Subject: Abrasive waterjet cutting table for sheet and plate, 3048 x 1575

We sell pumps and cutting systems to job shops. We now need our own CNC abrasive waterjet cutting table, about 100 a year. Our customers cut steel, stone and glass in two shifts, in wet halls full of garnet dust, at 5 to 40 °C.

The cutting area is 3048 x 1575 mm, with at least 180 mm of vertical head travel. The bed must carry 1,465 kg on every square metre. We want rapid travel of at least 10 m/min and positions true within 0.1 mm. If the garnet supply fails, the head must go on cutting for 12 minutes at 0.45 kg/min.

The usual bay allows 3.2 m of width and 2.6 m of height, hoses included; length is no problem. The empty table must stay under 2,500 kg for the customer's forklift. Wearing parts of the axes should be changed in place with hand tools.

These are fixed. Our pump delivers water at 3,450 bar. Our cabinet supplies 36 V DC for motion and 24 V for logic, 460 W in all, with a serial bus. Air comes at 6 bar. The tank's overflow is G 1 1/4 and its drains are G 1. The head takes our stock consumables: jewel orifices in 11 mm mounts, and mixing tubes 7.14 mm in diameter and 76 mm long. There must be one emergency stop at the operator's place and one on the moving machine. Either must stop motion, water and garnet.

The works cost should stay under €35,000 without pump and cabinet.

The maker is a medium-sized machine builder with machining, sheet metal, welding, painting and assembly. Its regular suppliers do castings, forgings, extrusions, mouldings, gears, springs, grinding, heat treatment, plating and electronics.

**Design reasoning**

**What the bed has to carry**

A bed of 3.708 x 1.727 m at 1,465 kg/m² carries 92 kN. The water adds 52 kN. A plate covering the cutting area can weigh 7 t, so moving it at 1 m/s² would take 7 kN. I keep the plate still and move the head.

A cantilever arm would leave one side open for loading. With the same load at its worst place, though, it sags 16 times as far as a beam of equal length and section supported at both ends. I choose a bridge.

**A tank that is also the frame**

A separate frame round the tank would add width and steel. I step the tank instead: 2,000 mm wide below and 1,790 above, with the rails standing on the step. It is welded from 6 mm S235 and painted. Stainless would resist the water better, but it costs several times as much per kilogram and this is most of the machine's mass. The cost limit decides that.

Galvanised slats, 102 x 2, rest on three combs. On two combs alone, a new slat would see 164 MPa with 34 slats sharing the load. The middle comb brings that to 56 MPa at the notch that seats the slat, which leaves room for the jet to eat the slats away. The middle comb takes 5/8 of the load. Each slat bears on it over 2 x 4 mm: 57.5 kN / 34 / 8 mm² = 211 MPa. S235 yields at 235, so heavy plate needs the full set of slats. The slats are S250GD, as DX51D guarantees no yield point.

Nine cross members of 120 x 60 x 8 tube carry the floor to 18 levelling feet. With the load shared evenly, each sees 4.7 kN m at mid-span on 43 cm³, or 109 MPa; an inner one that takes its whole pitch of the bed sees 122. By themselves they would turn by about 0.0096 rad at their ends as they sag, and the ways, 656 mm above their axis, would each lean in by about 6 mm. Six struts therefore prop the wall posts against the middle posts. I estimate that 0.1 mm of closure remains, still to be tested.

**Straight rails on a welded tank**

Profile rails need a milled seat nearly 4 m long on each side. That is costly on a welded tank, and garnet would sit on the seat. I use 20 mm hardened, chromed round ways in the vees of an extruded 6063 rail, 125 mm high. Twelve M12 studs per rail, three to each of four pads, set its height, line and roll. The rail needs no long milling.

The way screws pass holes 1.5 mm wider than themselves, because way and rail may each be drilled within a 0.7 mm zone. The vee does the locating.

Grooved stainless rollers run above and below the way, the lower ones on eccentric bushes that take up play. The near rail alone guides the bridge sideways. The aluminium bridge grows more than the steel tank: 2,006 mm x 11e-6 x 35 K = 0.77 mm. The far rollers slide 1.5 mm each way to take it.

**Driving through garnet**

A 25 mm ball screw 3.5 m long is safe to about 270 rpm. With a 10 mm lead that gives 45 mm/s, and we need 167. A rack would be fast enough, but its teeth collect grit and no lip can wipe them. A smooth way can be wiped, and it is already there. So a hardened 30 mm wheel, with a hollow tread, rolls on the way.

A frameless motor of 2.4 N m turns the wheel directly: 2.4 / 0.015 = 160 N at 135 rpm, or 212 mm/s. I estimate the bridge with all it carries at 171 kg. With the carriage at one end, that side moves 97 kg, so 1 m/s² takes 97 N. That leaves 63 N for wipers, rollers and hoses.

Six disc springs press 980 N on a hinged jaw, whose lever of 1.8 makes 1.77 kN at the way. With a friction of 0.12 the wheel holds 210 N, just above the motor's peak of 198 N. That friction is assumed; it must be measured on a wet way and the current limit set by it. The wheel can creep, so position comes from magnetic scales, one for each drive. Two scales and two drives also keep the bridge square.

The wheel overhangs its two 6203 bearings, and the front one carries 1,770 x 52 / 28 = 3.3 kN. With a rating of 9.6 kN that gives about 25 million turns, or 2,300 km. The drive unit hangs on two leaves of hard 301 strip, which pass thrust and let it float sideways. The housing is 7075, for the jaw's thin hinge.

**Beam, carriage and head**

The beam is an anodised 6063 extrusion, 2,250 mm long and 220 high. Its two seats are milled in one set-up, 170 mm apart, which is affordable at this length. A third drive unit moves the Y carriage. The plates and uprights are milled 6061.

Vertically the slide must hold without power. A 12 x 3 trapezoidal screw at about 32% efficiency locks itself, so there is no brake. A 0.45 N m motor gives 2π x 0.45 / 0.003 x 0.32 = 300 N, against some 40 N of slide weight and 50 N of upward jet force. A size 15 profile rail suits this short, bellows-covered axis.

In the nozzle the water tube's cone seals directly on the orifice, so the body sees only thrust: 345 MPa on a circle of at most 7.2 mm is 14.1 kN. On the 37.8 mm² ledge under the orifice that makes 374 MPa. Hardened 420 stainless yields at about 850. The bought valve, swivel and couplings are rated for 4,140 bar.

The clear hopper holds 2.9 litres, or 6.8 kg of garnet.

**Getting water to a moving head**

The high-pressure hose bends to 175 mm at the least, so it runs in an enclosed energy chain of 200 mm radius along the far wall. From there a 3/8 inch stainless tube arches over the bridge and carries the cables and small hoses with it. A lower, flexible arch follows the carriage from a swivel. This avoids a second chain over the cutting area.

Four servo boards sit in one box on the near upright. The stop buttons are in series in two channels. One drops a contactor that cuts the drives and the jet and garnet valves; the other stops the pump through the cabinet.

**Building and servicing it**

The tank is welded, its pads are drilled in line, and it is painted. Combs, feet and slats follow, then the rails, set straight and parallel. The carriages slide on from the rail ends. The beam comes with the Y carriage already on it, and dowels in its ends locate the uprights. Box and hoses come last.

At 100 a year I buy the two extrusions and form the other metal pieces by laser cutting, bending, sawing and machining. No piece needs a mould or a casting pattern.

**Check against the brief**

- Cutting area: met; travels are 3,100 x 1,595 mm.
- Vertical travel: met, 203 mm.
- Bed load: met. Four slats, with the rest left to be added as a consumable, would carry only 4/34 of it, or 12%. So every table leaves with all 34, set three and four slots apart in turn. The middle comb is the tightest point, with 211 MPa on average and 215 under an inner slat.
- Rapid travel: met along and across the table, 12.7 m/min.
- Position within 0.1 mm: missed as the hall warms from 20 to 40 °C. The scale glued to the aluminium beam outgrows a steel plate by 1,575 mm x 11e-6 x 20 K = 0.35 mm. Those on the rails can outgrow it by 3,048 mm x 11e-6 x 20 K = 0.67 mm, less whatever the studs hold back. The servo boards must correct their scales by temperature sensors on beam and rails. How the sensors on the fixed rails report to the boards on the bridge has still to be worked out; what error remains is to be tested. The unmilled rails' straightness between pads isn't shown either; it must be measured and mapped in the boards.
- Garnet reserve: met, 15 minutes, if the garnet lies level; the 13 or so I estimate if it heaps under the fill tube is too close to 12 and must be timed.
- Bay: about 2.8 m wide and 2.25 m high as the hoses are laid; the low arch's sweep at the ends of travel is to be tested.
- Mass: rated at 2,100 kg, my sum of the pieces with all 34 slats. That is under 2,500; to be weighed.
- Supply: met by a setting. Allowances of 36 V x 12 A + 24 V x 1.5 A would make 468 W, which is 8 W too much. So each servo board limits its input to 2.9 A: 4 x 2.9 A x 36 V + 36 W = 454 W. This costs no thrust, as the motors are limited to 2.6 A. The real draw is to be measured. The bus is RS-485, for the customer to confirm.
- 3,450 bar: met by ratings for the bought parts. The nozzle sum lacks the stem's tightening force, which adds to the 374 MPa and has to be worked out; to be pressure-tested.
- Air: met; the jet valve opens at 6 bar.
- Tank connections: met, G 1 1/4 and G 1.
- Consumables: the given sizes are met; the seating ring on the tube and the cone in the orifice mount are to be checked against the customer's stock.
- Emergency stops: provided as asked; to be tested.
- Temperature: the bridge's growth is met, 0.77 of 1.5 mm. The rails' growth isn't: toward each end pad they outgrow the tank by 1,850 mm x 11e-6 x 35 K = 0.71 mm, yet all pads clamp them. All mounts but one on each rail must be made to slide lengthwise.
- Wet garnet dust, two shifts: wipers, seals and bellows are drawn; their life isn't shown and needs an endurance run.
- Wearing parts: met for the carriages' rollers, whose studs draw outward, though the hopper, the hood and the hose strap must come off to reach some of them. Missed for the three counter rollers under the drive wheels: the motor stands in the way of their studs and has to come off first. The jaw must release stud and roller with the motor in place, and still hold them against the 1.77 kN at the way; its shape has still to be worked out. Changing a drive wheel in place is to be tested. For wipers, Z nut and profile rail it isn't shown; their removal must be planned.
- Cost: not costed, so the €35,000 is unproven until every piece is priced. Painted steel, unmilled rails and ways that double as drive tracks serve it.

Three more weak spots remain. Drilling the chromed ways leaves bare steel in the holes, which must be sealed against rust. The far rail carries an upper way on which no roller runs. Without power the bridge has no brake: shorted windings stop it, in an estimated 25 mm. The customer must say if that will do; otherwise the drives need brakes.

**Open points**

The model below lacks the scale correction, jaws that release their rollers, and rail mounts that slide lengthwise.

Release waits for these three and the points left open above.

design.py (build123d, millimetres) builds the pieces and their assembly, and ends with product, the parts list, where each made piece names the folder of its shop programs. Its other words: bodies: what moves as one, the first standing still; joins: how the copies of a body hold; joints: a tree, each at 0 in the pose drawn; stops: copies that meet at the end of a range; couples: gears, screws, belts and cables; springs: their two ends; cables: drawn only; order: each copy with the way it comes from, and how far; show: about six seconds of the product at work; carries: the load of its use; yearly: how many are made in a year; spec: the ratings, loads, sizes and flows of such a product; drives: what moves each axis; tools: tool points with their payload; unit: two parts of one bought reducer or screw; tolerances: datums, sizes and fits that matter, by piece. Part 1 of 5:

FILE: design.py
"""Three-axis abrasive waterjet table: a welded catcher tank, a traction-driven bridge, a carriage and a screw-driven cutting head.

x runs across the tank and y along it. Whatever rides on a round way is drawn about that way:
u (local x) along it, v (local y) away from its rail, w (local z) up.
"""

import math
from collections import defaultdict
from itertools import pairwise

from build123d import *


# Tank
TANK_L, TANK_W, RIM_W = 3900, 2000, 1790
SKIRT_Z, LEDGE_Z, RIM_Z = 90, 620, 960
WALL, WALL_BEND, RIM_FLANGE = 6, 8, 38
INNER_L = TANK_L - 2 * WALL
FLOOR_Z = 130  # top of the floor plate
CROSS_W, CROSS_H, CROSS_WALL, CROSS_PITCH, CROSS_COUNT = 120, 60, 8, 465, 9  # 110 MPa under the water and a full bed
FOOT_X, FOOT_PLATE, FOOT_PLATE_T, FOOT_D, FOOT_L = 945, 70, 20, 90, 95
FOOT_PLATE_Z = FLOOR_Z - WALL - CROSS_H - FOOT_PLATE_T
OVERFLOW_X, OVERFLOW_Z, OVERFLOW_D, OVERFLOW_THREAD = -580, 737, 52, 41.91  # G 1 1/4
ELBOW_OUT, ELBOW_DOWN, RISER_L, RISER_IN = 50, 52, 60, 15  # the riser holds the water just under the slats' tops
DRAIN_X, DRAIN_Z, DRAIN_D, DRAIN_THREAD, DRAIN_HEAD = 930, 165, 42, 33.25, 36  # G 1
PAD_L, PAD_W, PAD_H, PAD_WALL, PAD_R, PAD_X = 160, 80, 60, 8, 12, 947
PAD_Y = (-1850, -617, 617, 1850)
PAD_STUDS, STUD_L, STUD_IN = [(952, -40), (952, 40), (920, 0)], 80, 16  # three to a pad, so that they set and lock the rail's roll

# Supply to the bridge: an enclosed energy chain along the far wall
INLET_Y, INLET_Z, INLET_W, INLET_H, INLET_PITCH = -700, 300, 110, 320, 62
CHAIN_X, CHAIN_Y, CHAIN_W, CHAIN_H, CHAIN_R, CHAIN_SPARE = -1068, 70, 93, 35, 200, 40  # y of its end brackets, with the bridge in mid-travel
CHAIN_END_L, CHAIN_END_T, CHAIN_SCREW_PITCH = 60, 3, 44
TROUGH_Z, TROUGH_H, TROUGH_T, TROUGH_FROM, TROUGH_TO = 104, 45, 4, 20, 1720
ARM_T, ARM_FROM, ARM_TO, ARM_SCREW_Y, ARM_Z = 4, -35, 100, (0, 50), TROUGH_Z + 2 * CHAIN_R
LANES = {"stop": -9, "air": -2, "main": -22, "garnet": 8, "water": 24}  # across the chain; at the inlet plate they stand in this order, from below
UNION_Y, UNION_L, UNION_PITCH = -8, 44, 24
PENDANT_AT, PENDANT_W, PENDANT_L, PENDANT_D = (-1760, 520), 68, 120, 56

# Bed
BED_Z = 725  # the combs stand here
LEDGE_W, LEDGE_H, LEDGE_WALL, TUBE_WALL = 80, 40, 8, 5
LEDGE_X = RIM_W / 2 - WALL - LEDGE_W / 2
CHANNEL_H, CHANNEL_W, CHANNEL_WALL = 160, 55, 8
POST_PITCH, POST_COUNT, WALL_POST, WALL_POST_X, MIDDLE_POST = 2 * CROSS_PITCH, 5, 50, 840, 80
STRUT_Z = 450  # struts prop the walls apart: a full bed closes the rails' gauge by about 0.1
COMB_L, COMB_H, COMB_FOOT, COMB_T, COMB_X = 3810, 103, 42, 4, 851  # 210 MPa under each of 34 slats on a full bed
COMB_STUD_PITCH, COMB_STUDS, COMB_STUD_OFF, COMB_STUD_L, COMB_STUD_UP = 528, 8, 20, 25, 15  # the studs end 5 under the slats
SLOT_PITCH, SLOTS, SLOT_W, SLOT_Z = 31.75, 117, 2.5, 35
SLAT_L, SLAT_H, SLAT_T, SLAT_SET = 1727, 102, 2, 34
NOTCH_DEEP, NOTCH_W, SLAT_HEEL = 15, COMB_T + 0.5, COMB_X - COMB_T / 2 - 3  # a notch over the middle comb, and a heel inside each outer one
SLAT_SLOTS = tuple((7 * k + 1) // 2 for k in range(SLAT_SET))  # four and three slots apart in turn, from the first slot to the last
SLAT_LOW = BED_Z + SLOT_Z - NOTCH_DEEP
SLAT_TOP = SLAT_LOW + SLAT_H

X_TRAVEL, Y_TRAVEL, Z_TRAVEL = 3100, 1595, 203  # 3048 x 1575 of cutting, and overrun to the buffers
BRIDGE_Y, CARRIAGE_X = 425, -195

# Round ways and rails
WAY_D, WAY_X, WAY_Z = 20, 1003, 750
DRIVE_WAY_L, UPPER_WAY_L, RAIL_L = 3910, 3890, 3896
DRIVE_WAY_PITCH, DRIVE_WAY_SCREWS, WAY_PITCH, UPPER_WAY_SCREWS = 150, 26, 300, 13
WAY_SINK = 1.8  # the screw heads lie this far under the way's crown
WAY_SCREW, UPPER_SCREW, WAY_SCREW_PLAY = 5, 6, 1.5  # their holes are wider by the two position zones, so that a whole row goes in; the vee locates the way
WAY_POSITION, DOWEL_POSITION = 0.7, 0.02  # zones for the places of the ways' screw holes, and of dowels that stand in two round holes
WEB, RAIL_BACK, RAIL_LOW, RAIL_TOP = -38, -100, -30, 95
RAIL_WALL, RAIL_FLOOR, RAIL_ROOF = 10, 26, 20
RAIL_GROOVES = (-62, -85)
UPPER_V, UPPER_W = -35, 86
RIB, RIB_ROOT, SEAT_ANGLE = 6, 10, 30  # half thicknesses of the rib under a way, and the slope of its vee
SEAT = WAY_D / 2 / math.cos(math.radians(SEAT_ANGLE))
LIP = SEAT - RIB * math.tan(math.radians(SEAT_ANGLE))
CAP_T, CAP_FLANGE, CAP_LOW, CAP_SCREW_U = 2, 24, 16, 1934
SCALE_W, SCALE_T, SCALE_AT, SCALE_GAP, X_SCALE_L, Y_SCALE_L = 10, 1.5, 45, 2, 3400, 1800  # magnetic scales; the gap is wider than the far carriage floats
FLAG_W, X_FLAG_U, Y_FLAG_U = 65, 1545, -870  # screw heads that the home switches see

# End stops
STOP_T, STOP_IN, STOP_OUT, STOP_LOW, STOP_TOP = 55, -7, 68, -42, 30
STOP_SLIT, STOP_SLIT_END, STOP_MOUTH, STOP_BOLT_V = 8, 56, 17, 26
BUFFER_D, BUFFER_L, BUFFER_W = 25, 30, 17
LASH_V, LASH_W, LASH_T, LASH_TOP, LASH_LEG, LASH_STUD, LASH_SCREW_W = 60, 20, 5, -15, 25, 16, -32

# Track rollers on studs that draw outward, so that a roller is changed in place; an eccentric bush takes up the play
ROLLER_D, ROLLER_W, ROLLER_BORE, ROLLER_RING, ROLL_AT, GOTHIC = 42, 19, 12, 21, 28, 0.5
FLOAT = 1.5  # the tyre of a floating roller slides this far each way on its needles
FACE, PLATE = 16, 25  # every roller plate starts FACE from its way
BACK, MID = FACE + PLATE, FACE + PLATE / 2
BUSH_D, BUSH_HEX, ECCENTRIC = 18, 22, 1
STUD_HEAD, STUD_THREAD, STUD_END = 8, -7, -24.5
SLIP, LEAD_IN = 0.03, 0.5  # taken off a shaft that slips in; chamfer of bores and shaft ends

# Traction drive
HOUSING_L, HOUSING_IN, HOUSING_OUT, HOUSING_LOW, HOUSING_TOP, HOUSING_R = 110, -20, 60, -50, 85, 45
HOUSING_EAVE, JAW_SLIT, JAW_SLIT_W, FLEXURE, PRELOAD_U = 11.5, 8, -5, 5, -42
WHEEL_D, WHEEL_RIM, WHEEL_W, TREAD_R, CHAMBER_D = 30, 32, 18, 11, 34  # the wheel rolls on the floor of a hollow tread
AXLE_W = (WAY_D + WHEEL_D) / 2
JOURNAL_D, BEARING_D, BEARING_W = 17, 40, 12  # 6203
BEARING_V = (18, 46)
JOURNAL_END = BEARING_V[1] + BEARING_W
HUB_BORE, HUB_END, SPINDLE_TAP = 16, 98, 14
KEY_W, KEY_L, KEY_V, KEY_SEAT, KEYWAY = 5, 20, 80, HUB_BORE / 2 - 3, HUB_BORE / 2 + 2.3  # DIN 6885
RING_D, RING_BORE, RING_W, READER_R, READER_PITCH, READER_GAP = 32, 12, 8, 23, 16, 0.5
STATOR_D, STATOR_BORE, STATOR_L, STATOR_V, STATOR_SLOTS, WINDING = 85, 63, 23, 73, 18, 5.5
ROTOR_D, ROTOR_BORE = 61.8, 51
CAN_D, CAN_BASE, CAN_END, CAN_SCREW_R, MOTOR_CAP_T, CAP_SCREW_R = 98, 66, 110, 25.5, 10, 45.75
MOTOR_SOCKETS = {"Motor socket": (-21, 16), "Feedback socket": (-21, -16)}
PLUG_D, PLUG_L, PLUG_IN, SOCKET_OUT = 15, 45, 8, 14  # M12 x 1 connectors, IEC 61076-2-101
SPRING_D, SPRING_DISCS, SPRING_T, SPRING_H, SPRING_WASHER_T = 16, 6, 0.9, 1, 1.6  # A16 discs, 1.25 high when free and 1 as set, between two washers
LINK_T, LINK_BEND, LINK_GAP, LINK_W, LINK_H, LINK_LAP, LINK_FLANGE = 1.5, 6, 15, 30, 40, 13, 19  # leaves of hard spring strip
LINK_V, LINK_SCREW_V, LINK_SCREW_PITCH, LINK_LAP_PITCH = (FACE - LINK_T, BACK), 13.5, 12, 30
SHOULDER_L, SHOULDER_W = 36, 8

# Wipers: a rubber lip, bonded into a scraper plate
SCRAPER_T, SCRAPER_R, SCRAPER_OPEN, SCRAPER_SCREWS = 5, 19, -6, ((-12, 24), (6, 24))
WIPER_D, WIPER_T, WIPER_BITE = 28, 4, 0.3
END_SCREWS, GUIDE_WIPER_SCREWS = ((23, -28), (34, -28)), ((-13, 114), (-1, 114))

# X carriages, uprights and beam
ROLLER_PLATE_L, ROLLER_PLATE_LOW, X_ROLLER_U, GUIDE_U = 370, -48, 115, 120
TOP_PLATE_L = ROLLER_PLATE_L - 2 * SHOULDER_L
TOP_PLATE_W, TOP_PLATE_IN = UPPER_W + FACE, -23
TOP_SCREW_U, TOP_DOWEL_U = (-90, -30, 30, 90), (-60, 60)
X_REACH = ROLLER_PLATE_L / 2 + LINK_GAP + HOUSING_L  # from the carriage's middle to either buffer
STRIKER_HEX, STRIKER_W = 17, 25
HEAD_D, HEAD_L, X_HEAD_U = 14, 95, 55  # scale heads
SWITCH_D, SWITCH_L, SWITCH_GAP, FLAG_H = 12, 90, 1.6, 5  # home switches
BEAM_L, BEAM_WAY_Y, BEAM_WAY_Z, BEAM_WAYS_APART = 2250, 70, 1510, 170  # y from the middle of the X carriages
BEAM_FRONT, BEAM_LOW, BEAM_TOP, BEAM_KINK, BEAM_RIDGE = -190, -195, 25, -100, -102
BEAM_WALL, BEAM_BOSS = 6, 22
BEAM_GROOVES, SLOPE_GROOVES, GROOVE_W, GROOVE_DEEP = (-180, -155, -110), (0.22, 0.58, 0.86), 9, 3
BEAM_SCREWS = [(-87, -172 + 52 * k) for k in range(4)]
BEAM_DOWELS = [(-178, -183), (-52, 12)]
DOWEL_D, DOWEL_L, DOWEL_DEEP = 8, 28, 15
DOWEL_SLOT_W, DOWEL_SLOT_RUN = DOWEL_D + 0.05, 1  # the upper dowel stands in a slot that points at the lower one, and runs this far each way
Y_WAY_L, Y_WAY_SCREWS = 2240, 8
UPRIGHT_T, UPRIGHT_LOW = 40, WAY_Z + TOP_PLATE_W
UPRIGHT_OUTLINE = [(-50, UPRIGHT_LOW), (100, UPRIGHT_LOW), (100, 1530), (-75, 1530), (-145, 1440), (-145, 1100)]
UPRIGHT_TOP = UPRIGHT_OUTLINE[2][1]
UPRIGHT_SCREW_Y = (-25, 25, 75)
POST_W, POST_T, POST_Y = 135, 40, -40
POST_LOW, POST_TOP = UPRIGHT_LOW + PLATE, BEAM_WAY_Z + BEAM_LOW
POST_SCREWS, POST_FOOT_PITCH = [(-73, 986), (-73, 1244)], 90
EAR_L, EAR_T, EAR_Y, EAR_SCREW_Y, SWIVEL_Y, SWIVEL_PITCH = 190, 20, 105, (30, 60), 130, 32
SWIVEL_AXIS, SWIVEL_PORT, SWIVEL_WHIP, SWIVEL_TAIL = 40, 45, (-0.92, 0.2, 0.33), 85  # ports
NEAR_CLIP_Z, FAR_CLIP_Z, REAR_CLIP_Z, SLEEVE_D = 1200, 1425, 1150, 35
SIDE_CLIP_Y, SIDE_CLIP_Z, LEAD_CLIP_D = -82, (1100, 1380), 14

# Y carriage
CARRIAGE_L, CARRIAGE_LOW, CARRIAGE_TOP, Y_ROLLER_U = 306, -258, 113, 88
Y_HEAD_U, Y_SWITCH_U = -103, -120
HOOD_T, HOOD_FRONT, HOOD_LOW, HOOD_FROM, HOOD_SCREW_U, HOOD_GLAND = 2, -42, 30, -117, (-100, 20, 135), (70, -12)
STRAP_W, STRAP_T, STRAP_U, STRAP_GAP, STRAP_TOP, STRAP_SCREW_W, STRAP_PITCH = 80, 3, -70, 14, 54, 78, 50
AIR_VALVE_AT, AIR_VALVE_PITCH = (-124, -135), 50

SLIDE_U, SLIDE_W, SLIDE_T, SLIDE_LOW, SLIDE_L = -42, 68, 16, -290, 404
GUIDE_H, GUIDE_RAIL, GUIDE_PITCH, GUIDE_HOLES, BLOCK_PITCH = 28, 15, 60, 7, 26  # size 15 profile rail
BLOCK_W, BLOCK_WIDE, BLOCK_L, BLOCK_SINK = (-225, -135), 34, 61.4, 8
GUIDE_SEAT, GUIDE_PLAY, BLOCK_SEAT_TOP = 1.5, 0.4, -95  # rail and blocks are pushed against one flank of a milled groove, which squares them; the play is at the other
GROOVE_U = SLIDE_U - GUIDE_PLAY / 2
SLIDE_V = BACK + GUIDE_H - 2 * GUIDE_SEAT
SLIDE_FRONT, SLIDE_MID, GUIDE_V = SLIDE_V + SLIDE_T, SLIDE_LOW + SLIDE_L / 2, SLIDE_V + GUIDE_SEAT
COVER_W, COVER_V, COVER_PLATE_T, COVER_SCREW_PITCH = 44, BACK + 2, 2, 30
Z_STOP_AT, Z_STOP_SLOT, Z_STOP_DEEP = (SLIDE_U + 25, -10), 12, 11
Z_STOP_ENDS = (Z_STOP_AT[1] - 1, Z_STOP_AT[1] - Z_TRAVEL + 1)  # the M10 stop screw is 2 narrower than its slot
SCREW_U, SCREW_V, SCREW_D, SCREW_LEAD, SCREW_END = 25, 80, 12, 3, -305
Z_BLOCK_W, Z_BLOCK_LOW, Z_BLOCK_TOP, Z_SWITCH_OFF, Z_LOBE = 60, -5, 55, 42, 12
Z_BLOCK_SCREWS = [(SCREW_U + u, w) for u in (-21, 21) for w in (14, 34)]
THRUST_BORE, THRUST_D, THRUST_W = 8, 22, 7  # 608
Z_MOTOR, Z_MOTOR_L, Z_MOTOR_PITCH, Z_MOTOR_PILOT = 57, 62, 47.14, 38.1  # NEMA 23
Z_SOCKET_V, Z_SOCKET_W, Z_SOCKET_PITCH = 36, 48, 22
COUPLING_W, COUPLING_D, COUPLING_L, KEY_HOLE = 19, 25, 25, 6.6
COUPLING_SEAT, COUPLING_SCREW_OFF = 6, 8.5  # the M8 thrust nut passes over the seat; the clamp screws lie beside the bore
RETAINER_D, RETAINER_T, RETAINER_R, CUFF_L = 48, 6, 18, 8
BREATHER_D, BREATHER_L, BREATHER_IN, BREATHER_AT = 5.5, 7, 3, (0, -RETAINER_D / 2, -RETAINER_T / 2)  # vents the screw's bellows, on the side away from the jet
NUT_D, NUT_FLANGE, NUT_FLANGE_T, NUT_SCREW_R, NUT_TAIL = 22, 44, 6, 17, 14
BRACKET_LOW, BRACKET_H, BRACKET_ARM, BRACKET_SCREW_U = -90, 25, 15, (SLIDE_U - 18, SLIDE_U + 18)
Z_SWITCH_W = BRACKET_LOW + BRACKET_H + 2
GUARD_D, GUARD_WALL, GUARD_L = 25, 1.4, 220
CLAMP_H, CLAMP_W, CLAMP_NOSE, CLAMP_PITCH, CLAMP_SLIT, PINCH_OFF, CLAMP_STEP = 30, 66, 30, 50, 4, 14, 14
NOZZLE_V, STANDOFF = 120, 2
TIP_W = SLAT_TOP + STANDOFF + Z_TRAVEL - BEAM_WAY_Z
MIXING_D, MIXING_L, MIXING_IN, COLLAR_T = 7.14, 76, 24, 4
NOZZLE_W = TIP_W + MIXING_L - MIXING_IN  # lower face of the nozzle body
NOZZLE_HEX, NOZZLE_NUT_D, NOZZLE_L, NOZZLE_THREAD, GARNET_Z, WEEP_Z = 24, 25, 70, 16, 32, 51
ORIFICE_D, ORIFICE_Z, ORIFICE_H, ORIFICE_CONE, NOZZLE_PLAY = 11, 40, 8, 1.5, 0.01  # jewel and tube line up within 0.1 at the tip, of 0.2 allowed
LINER_D, LINER_BORE, LINER_PORT, LINER_LOW = 8, 4, 4.5, MIXING_IN + 0.5
SEAL_BORE, SEAL_CORD, SEAL_SEAT, SEAL_W = 7, 1.5, 9.6, 1.9  # squeezed by 18% on the mixing tube, so that the jet draws its air through the garnet port
RING_RAMP, SEAL_LEAD, LID_LEAD = 18, 1.2, 2.5  # angle and lengths of the O-rings' lead-ins, ISO 3601-2: each mouth is wider than its ring
SEAL_DEEP = SEAL_LEAD + SEAL_W
STEM_D, STEM_L, STEM_THREAD, STEM_CONE, STEM_TIP, JET_INLET = 14, 150, 22, 7.4, 5.5, (48, 70)
STEM_W = NOZZLE_W + ORIFICE_Z + ORIFICE_H
CLAMP_LOW = STEM_W + STEM_L - STEM_THREAD - CLAMP_H  # the jet valve sits on the clamp
HOSE_POST_AT, HOSE_POST_TAP, HOSE_POST_L = (SLIDE_U - LEAD_CLIP_D / 2 - 10, 0), 12, NOZZLE_V + JET_INLET[0] - LEAD_CLIP_D / 2 - 2 - SLIDE_FRONT
HOPPER_U, HOPPER_V, HOPPER_D, HOPPER_WALL, HOPPER_L, HOPPER_LOW = 140, 124, 130, 3, 266, -222  # 2.9 litres under the dip tube, 6.8 kg of garnet
HOPPER_BASE, HOPPER_LID, HOPPER_SPIGOT, HOPPER_SCREW_OFF, DIP_TUBE = 44, 15, 12, 52, 42  # the funnel is steeper than dry garnet lies
LID_CORD, LID_GROOVE_D, LID_GROOVE_W = 3, 119, 4
VENT_D, VENT_R, VENTS, FELT_D, FELT_T, FELT_SET = 12, 24, 6, 72, 3, 2.5  # the vents have nine times the fill hose's bore
HOPPER_TOP = HOPPER_LOW + HOPPER_BASE + HOPPER_L + HOPPER_LID
HOLDER_W, HOLDER_T, HOLDER_PITCH, HOLDER_SCREW_W = 40, 3, 22, (-175, 88)

# Drive box on the near upright: local x along the tank, y up, z outward
BOX_W, BOX_H, BOX_D, BOX_T, BOX_FLANGE, BOX_Y, BOX_Z = 160, 400, 74, 2, 20, -47, 1078
BOX_END_T, GASKET_W, GASKET_T, LID_POST = 4, 4, 2, 7.1  # the foam is 3 thick when free; the lid is screwed down on six posts
LID_SCREWS = [(x, y) for x in (-68, 68) for y in (-170, 0, 170)]
BOX_SCREWS = [(50, 175), (50, -40), (50, -175), (-8, -180)]
CARRIER_Y = (153, 78, 3, -72)
CARRIER_SCREWS = ((12.5, 14), (-12.5, 25))
CARRIER_W, CARRIER_T, CARRIER_TOP, CARRIER_END = 68, 3, 45, 38
BOARD_L, BOARD_W, BOARD_T, BOARD_X, BOARD_HOLES, BOARD_LIFT, STANDOFF_D = 100, 68, 1.6, -12, (90, 60), 8, 4.2
SOCKET_PEGS = {"feed": [0], "motor": [0], "feedback": [-3.85, 3.85]}  # Micro-Fit 3.0 sockets of 6, 4 and 10 ways
BOARD_Z = CARRIER_TOP - CARRIER_T + BOARD_LIFT
SOCKET_Y, SOCKET_Z = {"feed": -19, "motor": -5, "feedback": 13}, BOARD_Z + 6  # along the boards' inner edge
TOP_SOCKETS, TOP_SOCKET_H = {"scale": (13, 29.5), "home": (28, 29.5)}, 4.2  # upright JST GH sockets of 9 and 3 ways
GLAND_Z, MAIN_GLAND_X, GLAND_X = 28, -40, 24
LOW_GLANDS = (MAIN_GLAND_X, GLAND_X)
STOP_BUTTON_AT, CONTACTOR_AT, TERMINALS_AT = (-130, 38), (-52, -149), (-5, -138)
CONTACTOR_PITCH, POLE_PITCH, POLE_Y, TERMINALS_PITCH, TERMINAL_H = 66, 9, 22, 44, 22

PITCH = {3: 0.5, 4: 0.7, 5: 0.8, 6: 1, 8: 1.25, 10: 1.5, 12: 1.75, 16: 2, 20: 2.5}
CLEAR = {3: 3.4, 4: 4.5, 5: 5.5, 6: 6.6, 8: 9, 10: 11, 12: 13.5}
HEAD = {3: 5.5, 4: 7, 5: 8.5, 6: 10, 8: 13, 10: 16}
FLATS = {3: 5.5, 8: 13, 10: 16, 12: 18, 20: 30}
PX, NX, PY, NY, PZ, NZ = (1, 0, 0), (-1, 0, 0), (0, 1, 0), (0, -1, 0), (0, 0, 1), (0, 0, -1)
ON, UNDER = (Align.CENTER, Align.CENTER, Align.MIN), (Align.CENTER, Align.CENTER, Align.MAX)


def row(pitch, count):
    return [(k - (count - 1) / 2) * pitch for k in range(count)]


def ring(radius, count, start=45):
    return [(radius * math.cos(a := math.radians(start + 360 * k / count)), radius * math.sin(a)) for k in range(count)]


def square(a, b):
    return [(x, y) for x in row(a, 2) for y in row(b, 2)]


def facing(out, spots):
    """Places whose z points along out."""
    return [Plane(spot, x_dir=PY if out[0] else PX, z_dir=out).location for spot in spots]


def drill(d, out, spots, depth):
    with Locations(*facing(out, spots)):
        Cylinder(d / 2, depth, align=UNDER, mode=Mode.SUBTRACT)


def tap(d, out, spots, depth):
    """A blind thread, with its core hole three pitches deeper."""
    drill(d, out, spots, depth)
    drill(round(d - PITCH[d], 1), out, spots, depth + 3 * PITCH[d])


def sink(d, out, spots):
    with Locations(*facing(out, spots)):
        Cone(0, d / 2, d / 2, align=UNDER, mode=Mode.SUBTRACT)


def ream(d, out, spots, depth):
    """An H7 hole with a lead-in."""
    drill(d, out, spots, depth)
    with Locations(*facing(out, spots)):
        Cone(d / 2, d / 2 + LEAD_IN, LEAD_IN, align=UNDER, mode=Mode.SUBTRACT)


def counterbore(d, out, spots, depth, head_depth):
    drill(CLEAR[d], out, spots, depth)
    drill(HEAD[d] + 1.5, out, spots, head_depth)


def corners(sketch, points):
    return [sketch.vertices().sort_by_distance(point)[0] for point in points]


def bent_section(line, t, r):
    """Sheet of thickness t to the left of the line, bent to the inside radius r."""
    near = [Vector(point) for point in line]
    left = [(b - a).normalized().rotate(Axis.Z, 90) for a, b in pairwise(near)]
    far = [p + (a + b) * t / (1 + a.dot(b)) for p, a, b in zip(near, left[:1] + left, left + left[-1:])]
    with BuildSketch() as section:
        Polygon(*near, *far[::-1], align=None)
        for p, q, a, b in zip(near[1:], far[1:], left, left[1:]):
            inside, outside = (q, p) if a.cross(b).Z > 0 else (p, q)
            fillet(corners(section, [inside]), r)
            fillet(corners(section, [outside]), r + t)
    return section.sketch


def turned(outside, inside=()):
    """A piece revolved about z from its outside and inside lines (radius, z), both with z rising."""
    with BuildPart() as piece:
        with BuildSketch(Plane.XZ):
            Polygon(*outside, *(inside[::-1] or [(0, outside[-1][1]), (0, outside[0][1])]), align=None)
        revolve(axis=Axis.Z)
    return piece.part


def steps(start, *lengths):
    """A turned line from diameters and the z at which each ends."""
    line = []
    for d, end in lengths:
        line += [(d / 2, start), (d / 2, end)]
        start = end
    return line


def eased(line, by=LEAD_IN):
    """That line with a chamfer at both ends; by is negative in a bore."""
    (r0, z0), (r1, z1) = line[0], line[-1]
    return [(r0 - by, z0), (r0, z0 + abs(by)), *line[1:-1], (r1, z1 - abs(by)), (r1 - by, z1)]


def ramp(length):
    """How far an O-ring's lead-in of that length opens, a side."""
    return length * math.tan(math.radians(RING_RAMP))


def hexagon(flats, low, high):
    with BuildPart() as bar:
        with BuildSketch(Plane.XY.offset(low)):
            RegularPolygon(flats / 2, 6, major_radius=False)
        extrude(amount=high - low)
    return bar.part


def box_tube(w, h, wall, length, r=None):
    """Rectangular hollow section along x, centred."""
    r = r or 2 * wall
    with BuildPart() as tube:
        with BuildSketch(Plane.YZ):
            RectangleRounded(w, h, r)
            RectangleRounded(w - 2 * wall, h - 2 * wall, r - wall, mode=Mode.SUBTRACT)
        extrude(amount=length / 2, both=True)
    return tube.part


def channel(w, h, wall, length):
    """Channel along x, its back on z = 0 and its flanges up."""
    with BuildPart() as bar:
        Box(length, w, h, align=ON)
        with Locations((0, 0, wall)):
            Box(length, w - 2 * wall, h, align=ON, mode=Mode.SUBTRACT)
    return bar.part


# ---- Tank and bed ----

WALL_LINE = [(TANK_W / 2, SKIRT_Z), (TANK_W / 2, LEDGE_Z), (RIM_W / 2, LEDGE_Z), (RIM_W / 2, RIM_Z), (RIM_W / 2 - RIM_FLANGE, RIM_Z)]


def make_side_wall():
    with BuildPart() as wall:
        with BuildSketch(Plane.XZ):
            add(bent_section(WALL_LINE, WALL, WALL_BEND))
        extrude(amount=INNER_L / 2, both=True)
    return wall.part


def make_rear_wall():
    half, crown = RIM_W / 2 - RIM_FLANGE, WALL_BEND + WALL
    with BuildPart() as wall:
        with BuildSketch(Plane.XZ) as outline:
            Polygon((0, SKIRT_Z), *WALL_LINE, (half, RIM_Z - crown - WALL), (0, RIM_Z - crown - WALL), align=None)
            fillet(corners(outline, [WALL_LINE[1], WALL_LINE[3]]), crown)
            fillet(corners(outline, [WALL_LINE[2]]), WALL_BEND)
            mirror(about=Plane.YZ)
        extrude(amount=-WALL)
        with BuildSketch(Plane.YZ):  # the rim flange, between two reliefs
            add(bent_section([(RIM_FLANGE, RIM_Z), (0, RIM_Z), (0, LEDGE_Z)], WALL, WALL_BEND))
        extrude(amount=half - WALL, both=True)
    return wall.part


def make_front_wall():
    with BuildPart() as wall:
        add(make_rear_wall())
        drill(OVERFLOW_D + 0.4, NY, [(OVERFLOW_X, 0, OVERFLOW_Z)], WALL)
        drill(DRAIN_D + 0.4, NY, [(x, 0, DRAIN_Z) for x in (-DRAIN_X, DRAIN_X)], WALL)
    return wall.part


def make_floor():
    with BuildPart() as floor:
        Box(TANK_W - 2 * WALL, INNER_L, WALL, align=UNDER)
    return floor.part


def make_cross_member():
    with BuildPart() as member:
        add(box_tube(CROSS_W, CROSS_H, CROSS_WALL, TANK_W - 2 * WALL))
        drill(24, NZ, [(x, 0, -CROSS_H / 2) for x in (-FOOT_X, FOOT_X)], CROSS_WALL)  # the feet's studs rise into it
    return member.part


def make_foot_plate():
    with BuildPart() as plate:
        with BuildSketch():
            RectangleRounded(FOOT_PLATE + 20, FOOT_PLATE, 8)
        extrude(amount=FOOT_PLATE_T)
        drill(20, NZ, [(0, 0, 0)], FOOT_PLATE_T)  # M20
    return plate.part


def make_wall_post():
    return box_tube(WALL_POST, WALL_POST, TUBE_WALL, BED_Z - LEDGE_H - FLOOR_Z)


def make_middle_post():
    return box_tube(MIDDLE_POST, MIDDLE_POST, TUBE_WALL, BED_Z - CHANNEL_H - FLOOR_Z)


STRUT_L = WALL_POST_X - (WALL_POST + MIDDLE_POST) / 2


def make_strut():
    return box_tube(WALL_POST, WALL_POST, TUBE_WALL, STRUT_L)


def make_gusset():
    post, wall, step = WALL_POST_X + WALL_POST / 2, TANK_W / 2 - WALL, LEDGE_Z - WALL
    with BuildPart() as gusset:
        with BuildSketch(Plane.XZ) as outline:
            Polygon((post, FLOOR_Z), (wall, FLOOR_Z), (wall, step), (post, step), align=None)
            chamfer(corners(outline, [(wall, FLOOR_Z)]), 60)  # lets the water run to the drains
            chamfer(corners(outline, [(wall, step)]), 20)
        extrude(amount=WALL / 2, both=True)
    return gusset.part


LEDGE_STUDS = [(x, LEDGE_X - COMB_X + COMB_STUD_OFF, LEDGE_H / 2) for x in row(COMB_STUD_PITCH, COMB_STUDS)]
CHANNEL_STUDS = [(x, CHANNEL_H / 2, COMB_STUD_OFF) for x in row(COMB_STUD_PITCH, COMB_STUDS)]


def make_comb_ledge():
    with BuildPart() as ledge:
        add(box_tube(LEDGE_W, LEDGE_H, LEDGE_WALL, INNER_L))
        drill(8, PZ, LEDGE_STUDS, LEDGE_WALL)  # M8
    return ledge.part


def make_middle_channel():
    with BuildPart() as bar:
        add(channel(CHANNEL_H, CHANNEL_W, CHANNEL_WALL, INNER_L))
        drill(8, PY, CHANNEL_STUDS, CHANNEL_WALL)  # M8
    return bar.part


def make_comb():
    with BuildPart() as comb:
        with BuildSketch(Plane.YZ):
            add(bent_section([(-COMB_T / 2, COMB_H), (-COMB_T / 2, 0), (COMB_FOOT - COMB_T / 2, 0)], COMB_T, COMB_T))
        extrude(amount=COMB_L / 2, both=True)
        with Locations((0, 0, SLOT_Z)), GridLocations(SLOT_PITCH, 0, SLOTS, 1):
            Box(SLOT_W, 2 * COMB_T, COMB_H, align=ON, mode=Mode.SUBTRACT)
        drill(11, NZ, [(x, COMB_STUD_OFF, 0) for x in row(COMB_STUD_PITCH, COMB_STUDS)], COMB_T)
    return comb.part


def make_slat():
    with BuildPart() as slat:
        with BuildSketch(Plane.XZ):
            RectangleRounded(SLAT_L, SLAT_H, 2, align=(Align.CENTER, Align.MIN))
            Rectangle(NOTCH_W, 2 * NOTCH_DEEP, mode=Mode.SUBTRACT)
            with GridLocations(SLAT_L, 0, 2, 1):
                Rectangle(SLAT_L - 2 * SLAT_HEEL, 2 * NOTCH_DEEP, mode=Mode.SUBTRACT)
        extrude(amount=SLAT_T / 2, both=True)
    return slat.part


def make_rail_pad():
    with BuildPart() as pad:
        add(box_tube(PAD_L, PAD_H, PAD_WALL, PAD_W, PAD_R))
        drill(16, PZ, [(x - PAD_X, y, PAD_H / 2) for x, y in PAD_STUDS], PAD_WALL)  # drilled in line after welding; the play sets the rails parallel
    return pad.part


# ---- Supply to the bridge ----

INLET_SPOTS = {line: (CHAIN_X + (TANK_W + INLET_W) / 2, up) for line, up in zip(LANES, row(INLET_PITCH, len(LANES)))}
CHAIN_SCREWS = [(CHAIN_X + x, CHAIN_Y) for x in row(CHAIN_SCREW_PITCH, 2)]
UNION_SCREWS = [(CHAIN_X + LANES["water"], UNION_Y + y) for y in row(UNION_PITCH, 2)]
ARM_WEB = -BEAM_L / 2 - UPRIGHT_T - 2 * ARM_T
ARM_SCREWS = [(-(BEAM_L + UPRIGHT_T) / 2, y) for y in ARM_SCREW_Y]


def make_inlet_plate():
    with BuildPart() as plate:  # stands out from the far wall, with room for two spanners at each joint
        with BuildSketch() as outline:
            Rectangle(INLET_W, INLET_H)
            fillet(outline.vertices().group_by(Axis.X)[0], 15)
        extrude(amount=-WALL)
        drill(21, PZ, [(*spot, 0) for spot in INLET_SPOTS.values()], WALL)
    return plate.part


def make_chain_trough():
    wall, outer, low = -TANK_W / 2, 2 * CHAIN_X + TANK_W / 2, TROUGH_Z - TROUGH_T
    with BuildPart() as trough:
        with BuildSketch(Plane.XZ.offset(-TROUGH_TO)):
            add(bent_section([(outer, low + TROUGH_H), (outer, low), (wall, low), (wall, low + TROUGH_H)], TROUGH_T, TROUGH_T))
        extrude(amount=TROUGH_TO - TROUGH_FROM)
        drill(5, PZ, [(*spot, TROUGH_Z) for spot in CHAIN_SCREWS], TROUGH_T)  # M5
    return trough.part


def make_chain_arm():
    """Hangs under the far upright and tows the chain."""
    low = ARM_Z - ARM_T
    with BuildPart() as arm:
        with BuildSketch(Plane.XZ.offset(-ARM_TO)):
            add(bent_section([(-BEAM_L / 2 - 2, UPRIGHT_LOW), (ARM_WEB, UPRIGHT_LOW), (ARM_WEB, low), (CHAIN_X + CHAIN_W / 2, low)], ARM_T, ARM_T))
        extrude(amount=ARM_TO - ARM_FROM)
        drill(CLEAR[6], PZ, [(*spot, UPRIGHT_LOW) for spot in ARM_SCREWS] + [(*spot, ARM_Z) for spot in UNION_SCREWS], ARM_T)
        drill(5, PZ, [(*spot, ARM_Z) for spot in CHAIN_SCREWS], ARM_T)  # M5
    return arm.part


# ---- Rails, beam and ways ----

def way_rib(w):
    """The rib that carries a way at that height, from below upward."""
    return [(WEB, w - RIB_ROOT), (-14, w - RIB), (-LIP, w - RIB), (-SEAT, w), (-LIP, w + RIB), (-14, w + RIB), (WEB, w + RIB_ROOT)]


def rail_section():
    seat = [(UPPER_V - LIP, UPPER_W - 10), (UPPER_V - LIP, UPPER_W - RIB), (UPPER_V - SEAT, UPPER_W), (UPPER_V - LIP, UPPER_W + RIB), (UPPER_V - SEAT, RAIL_TOP)]
    with BuildSketch() as section:
        Polygon((RAIL_BACK, RAIL_LOW), (WEB, RAIL_LOW), *way_rib(0), (WEB, UPPER_W - 14), *seat, (RAIL_BACK, RAIL_TOP), align=None)
        fillet(corners(section, [(RAIL_BACK, RAIL_LOW), (WEB, RAIL_LOW), (RAIL_BACK, RAIL_TOP)]), 2)
        with Locations(*[(v, RAIL_TOP) for v in RAIL_GROOVES]):
            RectangleRounded(6, 3, 1, mode=Mode.SUBTRACT)
        with Locations((RAIL_BACK + RAIL_WALL, RAIL_LOW + RAIL_FLOOR)):
            RectangleRounded(WEB - RAIL_BACK - 2 * RAIL_WALL, RAIL_TOP - RAIL_LOW - RAIL_FLOOR - RAIL_ROOF, 6, align=Align.MIN, mode=Mode.SUBTRACT)
    return section.sketch


RAIL_STUDS = [(y + off, x - WAY_X, RAIL_LOW) for y in PAD_Y for x, off in PAD_STUDS]
WAY_HOLE, UPPER_HOLE = WAY_SCREW + WAY_SCREW_PLAY, UPPER_SCREW + WAY_SCREW_PLAY
DRIVE_WAY_U, UPPER_WAY_U, BEAM_WAY_U = row(DRIVE_WAY_PITCH, DRIVE_WAY_SCREWS), row(WAY_PITCH, UPPER_WAY_SCREWS), row(WAY_PITCH, Y_WAY_SCREWS)
UPPER_SCREWS = [(u, RAIL_BACK, UPPER_W) for u in UPPER_WAY_U]


def make_rail():
    with BuildPart() as rail:
        with BuildSketch(Plane.YZ):
            add(rail_section())
        extrude(amount=RAIL_L / 2, both=True)
        tap(WAY_SCREW, PY, [(u, -LIP, 0) for u in DRIVE_WAY_U], 16)
        drill(UPPER_HOLE, NY, UPPER_SCREWS, WEB - RAIL_BACK)
        sink(13.5, NY, UPPER_SCREWS)
        tap(12, NZ, RAIL_STUDS, STUD_IN + 2)
        drill(5, PY, [(u, WEB, FLAG_W) for u in (-X_FLAG_U, X_FLAG_U)], RAIL_WALL)  # M5
    return rail.part


def beam_section():
    kink, ridge = Vector(BEAM_FRONT, BEAM_KINK), Vector(BEAM_RIDGE, BEAM_TOP)
    slope = math.degrees(math.atan2(BEAM_TOP - BEAM_KINK, BEAM_RIDGE - BEAM_FRONT))
    hull = [(BEAM_FRONT, BEAM_LOW), (WEB, BEAM_LOW), (WEB, BEAM_TOP), ridge, kink]
    with BuildSketch() as voids:
        Polygon(*hull, align=None)
        offset(amount=-BEAM_WALL - 1, kind=Kind.INTERSECTION)
        with Locations((BEAM_SCREWS[0][0], BEAM_KINK)):
            Rectangle(BEAM_WALL, 400, mode=Mode.SUBTRACT)
        with Locations(*BEAM_SCREWS, *BEAM_DOWELS):
            Circle(BEAM_BOSS / 2, mode=Mode.SUBTRACT)
        fillet(voids.vertices(), 2)
    with BuildSketch() as section:
        Polygon(*hull[:2], *way_rib(-BEAM_WAYS_APART), *way_rib(0), *hull[2:], align=None)
        fillet(corners(section, hull), 4)
        with Locations(*[Location((BEAM_FRONT, w, 0), 90) for w in BEAM_GROOVES], *[Location(kink + (ridge - kink) * part, slope) for part in SLOPE_GROOVES]):
            RectangleRounded(GROOVE_W, 2 * GROOVE_DEEP, 2, mode=Mode.SUBTRACT)
        add(voids.sketch, mode=Mode.SUBTRACT)
    return section.sketch


def make_beam():
    with BuildPart() as beam:
        with BuildSketch(Plane.YZ):
            add(beam_section())
        extrude(amount=BEAM_L / 2, both=True)
        tap(WAY_SCREW, PY, [(u, -LIP, w) for u in BEAM_WAY_U for w in (0, -BEAM_WAYS_APART)], 16)
        drill(5, PY, [(Y_FLAG_U, WEB, -FLAG_W)], BEAM_WALL + 1)  # M5
        for end in (-1, 1):
            tap(10, (end, 0, 0), [(end * BEAM_L / 2, *spot) for spot in BEAM_SCREWS], 28)
            ream(DOWEL_D, (end, 0, 0), [(end * BEAM_L / 2, *spot) for spot in BEAM_DOWELS], DOWEL_DEEP)
    return beam.part


def way_bar(length):
    with BuildPart() as bar:  # shafting as sold: hardened, ground to h6 and hard chromed
        Cylinder(WAY_D / 2, length, rotation=(0, 90, 0))
    return bar.part


def screwed_way(length, stations):
    spots = [(u, WAY_D / 2, 0) for u in stations]
    with BuildPart() as way:
        add(way_bar(length))
        drill(WAY_HOLE, PY, spots, WAY_D)
        sink(2.24 * WAY_SCREW + 2 * WAY_SINK, PY, spots)
    return way.part


def make_drive_way():
    return screwed_way(DRIVE_WAY_L, DRIVE_WAY_U)


def make_beam_way():
    return screwed_way(Y_WAY_L, BEAM_WAY_U)


def make_upper_way():
    with BuildPart() as way:
        add(way_bar(UPPER_WAY_L))
        tap(UPPER_SCREW, NY, [(u, -WAY_D / 2, 0) for u in UPPER_WAY_U], 11.5)
        tap(4, PY, [(u, WAY_D / 2, 0) for u in (-CAP_SCREW_U, CAP_SCREW_U)], 10)
    return way.part


def make_rail_cap():
    end, side = RAIL_L / 2 + CAP_T, UPPER_V + WAY_D / 2 + CAP_T
    with BuildPart() as cap:
        with BuildSketch(Plane.XY.offset(RAIL_LOW)):
            add(bent_section([(end, RAIL_BACK), (end, side), (end - CAP_FLANGE, side)], CAP_T, CAP_T))
        extrude(amount=RAIL_TOP - RAIL_LOW)
        with Locations((end, side, CAP_LOW)):  # the flange ends above the drive way's rib
            Box(2 * CAP_FLANGE, 6 * CAP_T, 2 * (CAP_LOW - RAIL_LOW), align=UNDER, mode=Mode.SUBTRACT)
        drill(CLEAR[4], PY, [(CAP_SCREW_U, side, UPPER_W)], CAP_T)
    return cap.part


def make_mirrored_rail_cap():
    with BuildPart() as cap:
        add(make_rail_cap())
        mirror(about=Plane.YZ, mode=Mode.REPLACE)
    return cap.part


def make_stop_block():
    """Two jaws that a bolt draws onto the way."""
    with BuildPart() as block:
        with BuildSketch(Plane.YZ) as outline:
            with Locations((STOP_IN, STOP_LOW)):
                Rectangle(STOP_OUT - STOP_IN, STOP_TOP - STOP_LOW, align=Align.MIN)
            fillet(outline.vertices(), 2)
            Circle(WAY_D / 2, mode=Mode.SUBTRACT)
            SlotCenterPoint((STOP_SLIT_END / 2, 0), (STOP_SLIT_END, 0), STOP_SLIT, mode=Mode.SUBTRACT)
            with Locations((STOP_IN, 0)):
                Rectangle(4, STOP_MOUTH, mode=Mode.SUBTRACT)
        extrude(amount=STOP_T / 2, both=True)
        drill(CLEAR[8], NZ, [(0, STOP_BOLT_V, STOP_LOW)], -STOP_LOW)
        tap(8, NZ, [(0, STOP_BOLT_V, STOP_SLIT / 2)], 16)
        for end in (-1, 1):
            tap(6, (end, 0, 0), [(end * STOP_T / 2, MID, BUFFER_W)], 12)
            tap(5, (end, 0, 0), [(end * STOP_T / 2, LASH_V, LASH_SCREW_W)], 11)
    return block.part


def make_lashing_ear():
    """Carries the stud to which the bridge is tied for transport. From the angle's heel, x runs toward the bridge and y down."""
    with BuildPart() as ear:
        with BuildSketch():
            Rectangle(LASH_LEG, LASH_T, align=Align.MIN)
            Rectangle(LASH_T, LASH_LEG, align=Align.MIN)
        extrude(amount=LASH_W / 2, both=True)
        drill(CLEAR[5], NX, [(0, LASH_TOP - LASH_SCREW_W, 0)], LASH_T)
        drill(CLEAR[8], NY, [(LASH_STUD, 0, 0)], LASH_T)
    return ear.part


# ---- Rollers ----

ROLLER_STUD = eased(steps(STUD_END, (ROLLER_BORE - SLIP, BACK), (26, BACK + STUD_HEAD)), 1.5)
ROLLER_STUD[-2:] = [(13, BACK + STUD_HEAD - 1.5), (BUSH_HEX / 2 - 0.5, BACK + STUD_HEAD)]
BUSH = eased(steps(ROLLER_W / 2, (26, FACE), (BUSH_D - SLIP, BACK - 0.5)))
BUSH[:2] = [(BUSH_HEX / 2 - 1, ROLLER_W / 2), (13, ROLLER_W / 2 + 2)]
BUSH_BORE = eased(steps(ROLLER_W / 2, (ROLLER_BORE, BACK - 0.5)), -LEAD_IN)


def make_roller_stud():
    with BuildPart() as stud:  # M12 at its end
        add(turned(ROLLER_STUD))
        add(hexagon(BUSH_HEX, STUD_END, BACK + STUD_HEAD), mode=Mode.INTERSECT)
    return stud.part


def make_roller_bush():
    with BuildPart() as bush:
        add(turned(BUSH, BUSH_BORE))
        add(hexagon(BUSH_HEX, 0, BACK), mode=Mode.INTERSECT)
    return bush.part


def make_eccentric_bush():
    with BuildPart() as bush:
        add(turned(BUSH))
        add(hexagon(BUSH_HEX, 0, BACK), mode=Mode.INTERSECT)
        ream(ROLLER_BORE, NZ, [(ECCENTRIC, 0, ROLLER_W / 2)], BACK)
    return bush.part


# ---- Traction drive ----

def make_drive_housing():
    """The upper part carries the wheel. The jaw under the slit carries the counter roller and hangs on a flexure."""
    half = HOUSING_L / 2
    with BuildPart() as housing:
        with BuildSketch(Plane.XZ.offset(-HOUSING_IN)) as outline:
            with Locations((0, HOUSING_LOW)):
                Rectangle(HOUSING_L, HOUSING_TOP - HOUSING_LOW, align=(Align.CENTER, Align.MIN))
            fillet(outline.vertices().group_by(Axis.Y)[-1], HOUSING_R)
            fillet(outline.vertices().group_by(Axis.Y)[0], 3)
            with Locations((-FLEXURE - JAW_SLIT, JAW_SLIT_W)):
                SlotOverall(HOUSING_L + 2 * JAW_SLIT, JAW_SLIT, mode=Mode.SUBTRACT)
        extrude(amount=HOUSING_IN - HOUSING_OUT)
        with Locations((0, FACE, HOUSING_EAVE)):  # room for the way and the counter roller
            Box(HOUSING_L, 50, 80, align=(Align.CENTER, Align.MAX, Align.MAX), mode=Mode.SUBTRACT)
        with Locations((0, BACK, JAW_SLIT_W + JAW_SLIT / 2)):  # room for the head of that roller's stud
            Box(HOUSING_L, 50, 80, align=(Align.CENTER, Align.MIN, Align.MAX), mode=Mode.SUBTRACT)
        ream(BEARING_D, PY, [(0, HOUSING_OUT, AXLE_W)], HOUSING_OUT - BEARING_V[0])
        drill(CHAMBER_D, PY, [(0, HOUSING_OUT, AXLE_W)], HOUSING_OUT + WHEEL_W / 2 + 2)
        tap(5, PY, [(u, HOUSING_OUT, AXLE_W + w) for u, w in ring(CAN_SCREW_R, 4)], 12)
        ream(BUSH_D, NY, [(0, FACE, -ROLL_AT)], PLATE)
        drill(CLEAR[8], NZ, [(PRELOAD_U, MID, HOUSING_LOW)], JAW_SLIT_W - HOUSING_LOW)
        tap(8, NZ, [(PRELOAD_U, MID, JAW_SLIT_W + JAW_SLIT / 2)], 16)
        for end in (-1, 1):
            tap(5, (end, 0, 0), [(end * half, v + LINK_SCREW_V, LINK_W + w) for v in LINK_V for w in row(LINK_SCREW_PITCH, 2)], 10)
            tap(4, (end, 0, 0), [(end * half, *spot) for spot in SCRAPER_SCREWS], 9)
    return housing.part


SPINDLE = eased(steps(-WHEEL_W / 2, (WHEEL_RIM, WHEEL_W / 2), (22, BEARING_V[0]), (JOURNAL_D + 0.01, JOURNAL_END - 1), (HUB_BORE - SLIP, HUB_END - 1), (RING_BORE - SLIP, HUB_END + RING_W - 1)))
SPACER, SPACER_BORE = eased(steps(BEARING_V[0] + BEARING_W, (23, BEARING_V[1]))), eased(steps(BEARING_V[0] + BEARING_W, (JOURNAL_D + 0.1, BEARING_V[1])), -LEAD_IN)
HUB = eased(steps(JOURNAL_END, (23, STATOR_V - 5), (56, STATOR_V - 2), (ROTOR_BORE - SLIP, HUB_END)))
HUB_INSIDE = eased(steps(JOURNAL_END, (HUB_BORE, HUB_END)), -LEAD_IN)
CAN = eased(steps(JOURNAL_END, (BEARING_D - SLIP, HOUSING_OUT), (CAN_D, CAN_END)))

CAN_INSIDE = eased(steps(JOURNAL_END, (CHAMBER_D, CAN_BASE), (STATOR_D - 2, STATOR_V), (STATOR_D + 0.05, CAN_END)), -LEAD_IN)
MOTOR_CAP = eased(steps(CAN_END - 2, (STATOR_D - SLIP, CAN_END), (CAN_D, CAN_END + MOTOR_CAP_T)))
MOTOR_CAP[-2:] = [(CAN_D / 2, CAN_END + MOTOR_CAP_T - 0.8), (CAN_D / 2 - 0.8, CAN_END + MOTOR_CAP_T)]
MOTOR_CAP_RECESS = [*steps(CAN_END - 2, (24, CAN_END + 4)), (0, CAN_END + 4), (0, CAN_END + MOTOR_CAP_T)]
READER_SCREWS = [(READER_R, y, CAN_END - 2) for y in row(READER_PITCH, 2)]


def make_spindle():
    with BuildPart() as spindle:  # wheel and shaft in one
        add(turned(SPINDLE))
        with BuildSketch(Plane.XZ), Locations((WHEEL_D / 2 + TREAD_R, 0)):
            Circle(TREAD_R)
        revolve(axis=Axis.Z, mode=Mode.SUBTRACT)
        tap(6, PZ, [(0, 0, SPINDLE[-1][1])], SPINDLE_TAP)
        with BuildSketch(Plane((KEY_SEAT, 0, KEY_V), x_dir=PZ, z_dir=PX)):  # DIN 6885 key seat
            SlotOverall(KEY_L, KEY_W)
        extrude(amount=KEY_W, mode=Mode.SUBTRACT)
    return spindle.part


def make_bearing_spacer():
    return turned(SPACER, SPACER_BORE)


def make_rotor_hub():
    with BuildPart() as hub:
        add(turned(HUB, HUB_INSIDE))
        with Locations((0, 0, JOURNAL_END)):
            Box(KEYWAY, KEY_W, HUB_END - JOURNAL_END, align=(Align.MIN, Align.CENTER, Align.MIN), mode=Mode.SUBTRACT)
    return hub.part


def make_motor_can():
    spots = [(*spot, CAN_BASE) for spot in ring(CAN_SCREW_R, 4)]
    with BuildPart() as can:
        add(turned(CAN, CAN_INSIDE))
        drill(CLEAR[5], PZ, spots, CAN_BASE - HOUSING_OUT)
        sink(11.2, PZ, spots)
        tap(3, PZ, [(*spot, CAN_END) for spot in ring(CAP_SCREW_R, 4)], 7)
    return can.part


def make_motor_cap():
    top = CAN_END + MOTOR_CAP_T
    with BuildPart() as cap:
        add(turned(MOTOR_CAP, MOTOR_CAP_RECESS))
        drill(CLEAR[3], PZ, [(*spot, top) for spot in ring(CAP_SCREW_R, 4)], MOTOR_CAP_T)
        drill(16, PZ, [(*spot, top) for spot in MOTOR_SOCKETS.values()], MOTOR_CAP_T + 2)  # M16 x 1.5
        tap(3, NZ, READER_SCREWS, 7)
    return cap.part


LINK_LAP_SCREWS = [(-SHOULDER_L - LINK_LAP / 2, w) for w in row(LINK_LAP_PITCH, 2)]


def make_drive_link():
    """One of two leaves from a plate's faces to the housing: stiff along the way, and 0.2 kN/mm together across it. x runs toward the housing."""
    with BuildPart() as link:
        with BuildSketch():
            add(bent_section([(-SHOULDER_L - LINK_LAP, 0), (LINK_GAP, 0), (LINK_GAP, LINK_FLANGE)], LINK_T, LINK_BEND))
        extrude(amount=LINK_H / 2, both=True)
        drill(CLEAR[5], NY, [(u, 0, w) for u, w in LINK_LAP_SCREWS], LINK_T)
        drill(CLEAR[5], PX, [(LINK_GAP, LINK_SCREW_V, w) for w in row(LINK_SCREW_PITCH, 2)], LINK_T)
    return link.part


def scraper(outline, bore, screws, way=(0, 0)):
    with BuildPart() as plate:
        with BuildSketch(Plane.YZ) as shape:
            Polygon(*outline, align=None)
            fillet(shape.vertices(), 1.5)
            with Locations(way):
                Circle(bore / 2, mode=Mode.SUBTRACT)
            with Locations(*screws):
                Circle(CLEAR[4] / 2, mode=Mode.SUBTRACT)
        extrude(amount=SCRAPER_T / 2, both=True)
    return plate.part


def make_way_scraper():
    r, link, tip = SCRAPER_R, LINK_V[0] - 1, SCRAPER_OPEN
    return scraper([(tip, -r), (8, -r), (r, -8), (r, 5), (link, 9), (link, 32), (HOUSING_IN, 32), (HOUSING_IN, r - 2), (tip, r - 2)], WIPER_D, SCRAPER_SCREWS)


def make_carriage_scraper():
    r, tip = SCRAPER_R, SCRAPER_OPEN
    return scraper([(tip, -r), (FACE, -35), (BACK - 1, -35), (BACK - 1, -21), (r, -10), (r, 8), (8, r), (tip, r)], WIPER_D, END_SCREWS)


def make_guide_wiper():
    """A rubber blade that clears the guide rollers' track on the upper way."""
    low, top, tip = UPPER_W - 12, TOP_PLATE_W + PLATE - 5, UPPER_V + 5
    outline = [(tip, low), (-12, low), (6, TOP_PLATE_W), (6, top), (-20, top), (tip, TOP_PLATE_W)]
    return scraper(outline, WAY_D - 2 * WIPER_BITE, GUIDE_WIPER_SCREWS, (UPPER_V, UPPER_W))


# ---- X carriages and uprights ----

HEAD_V, SWITCH_V = WEB + SCALE_T + SCALE_GAP, WEB + FLAG_H + SWITCH_GAP
POST_V = BEAM_L / 2 - POST_T / 2 - WAY_X


def make_roller_plate():
    half, top = ROLLER_PLATE_L / 2, TOP_PLATE_L / 2
    with BuildPart() as plate:
        with BuildSketch(Plane.XZ.offset(-FACE)) as outline:
            Polygon((0, ROLLER_PLATE_LOW), (half, ROLLER_PLATE_LOW), (half, SHOULDER_W), (top, SHOULDER_W), (top, TOP_PLATE_W), (0, TOP_PLATE_W), align=None)
            fillet(corners(outline, [(top, SHOULDER_W), (half, ROLLER_PLATE_LOW)]), 6.5)
            mirror(about=Plane.YZ)
        extrude(amount=-PLATE)
        for end in (-1, 1):
            ream(BUSH_D, NY, [(end * X_ROLLER_U, FACE, ROLL_AT), (end * X_ROLLER_U - ECCENTRIC, FACE, -ROLL_AT)], PLATE)
            drill(5, NY, [(end * (half + u), FACE, LINK_W + w) for u, w in LINK_LAP_SCREWS], PLATE)  # M5
            tap(4, (end, 0, 0), [(end * half, *spot) for spot in END_SCREWS], 9)
            tap(10, (end, 0, 0), [(end * top, MID, STRIKER_W)], 16.5)
        drill(SWITCH_D, NY, [(0, FACE, FLAG_W)], PLATE)  # M12 x 1
        drill(HEAD_D, NY, [(X_HEAD_U, FACE, SCALE_AT)], PLATE)  # M14 x 1
        tap(8, PZ, [(u, MID, TOP_PLATE_W) for u in TOP_SCREW_U], 17)
        ream(6, PZ, [(u, MID, TOP_PLATE_W) for u in TOP_DOWEL_U], 13)
    return plate.part


def make_top_plate():
    """Drilled for either side of the machine."""
    top, edge = TOP_PLATE_W + PLATE, BEAM_L / 2 - WAY_X
    with BuildPart() as plate:
        with BuildSketch(Plane.XY.offset(TOP_PLATE_W)) as outline:
            with Locations((0, TOP_PLATE_IN)):
                Rectangle(TOP_PLATE_L, edge - TOP_PLATE_IN, align=(Align.CENTER, Align.MIN))
            fillet(outline.vertices(), 4)
        extrude(amount=PLATE)
        ream(BUSH_D, NZ, [(u - ECCENTRIC, UPPER_V + ROLL_AT, TOP_PLATE_W) for u in (-GUIDE_U, GUIDE_U)], PLATE)
        counterbore(8, PZ, [(u, MID, top) for u in TOP_SCREW_U], PLATE, 9)
        ream(6, NZ, [(u, MID, TOP_PLATE_W) for u in TOP_DOWEL_U], 14)
        drill(CLEAR[10], NZ, [(u, POST_V, TOP_PLATE_W) for u in (0, *row(2 * POST_FOOT_PITCH, 2))], PLATE)
        tap(10, PY, [(u, edge, top - PLATE / 2) for u in row(UPRIGHT_SCREW_Y[1] - UPRIGHT_SCREW_Y[0], 4)], 23)
        for end in (-1, 1):
            tap(4, (end, 0, 0), [(end * TOP_PLATE_L / 2, *spot) for spot in GUIDE_WIPER_SCREWS], 9)
    return plate.part


STRIKER = eased(steps(-14, (10, -3), (7.7, 0), (20, X_REACH - TOP_PLATE_L / 2)), 1)
STRIKER[-2:] = [(10, STRIKER[-1][1] - 2), (8, STRIKER[-1][1])]


def make_striker():
    with BuildPart() as striker:  # meets the rear buffer; M10 at its foot
        add(turned(STRIKER))
        add(hexagon(STRIKER_HEX, STRIKER[0][1], STRIKER[-1][1]), mode=Mode.INTERSECT)
    return striker.part


UPRIGHT_FOOT = [(y, UPRIGHT_LOW + PLATE / 2) for y in UPRIGHT_SCREW_Y]
UPRIGHT_HEAD = [(BEAM_WAY_Y + v, BEAM_WAY_Z + w) for v, w in BEAM_SCREWS]
DOWEL_HOLE, DOWEL_SLOT = (Vector(0, BEAM_WAY_Y + v, BEAM_WAY_Z + w) for v, w in BEAM_DOWELS)  # the beam alone locates an upright
DOWEL_LINE = (DOWEL_SLOT - DOWEL_HOLE).normalized()
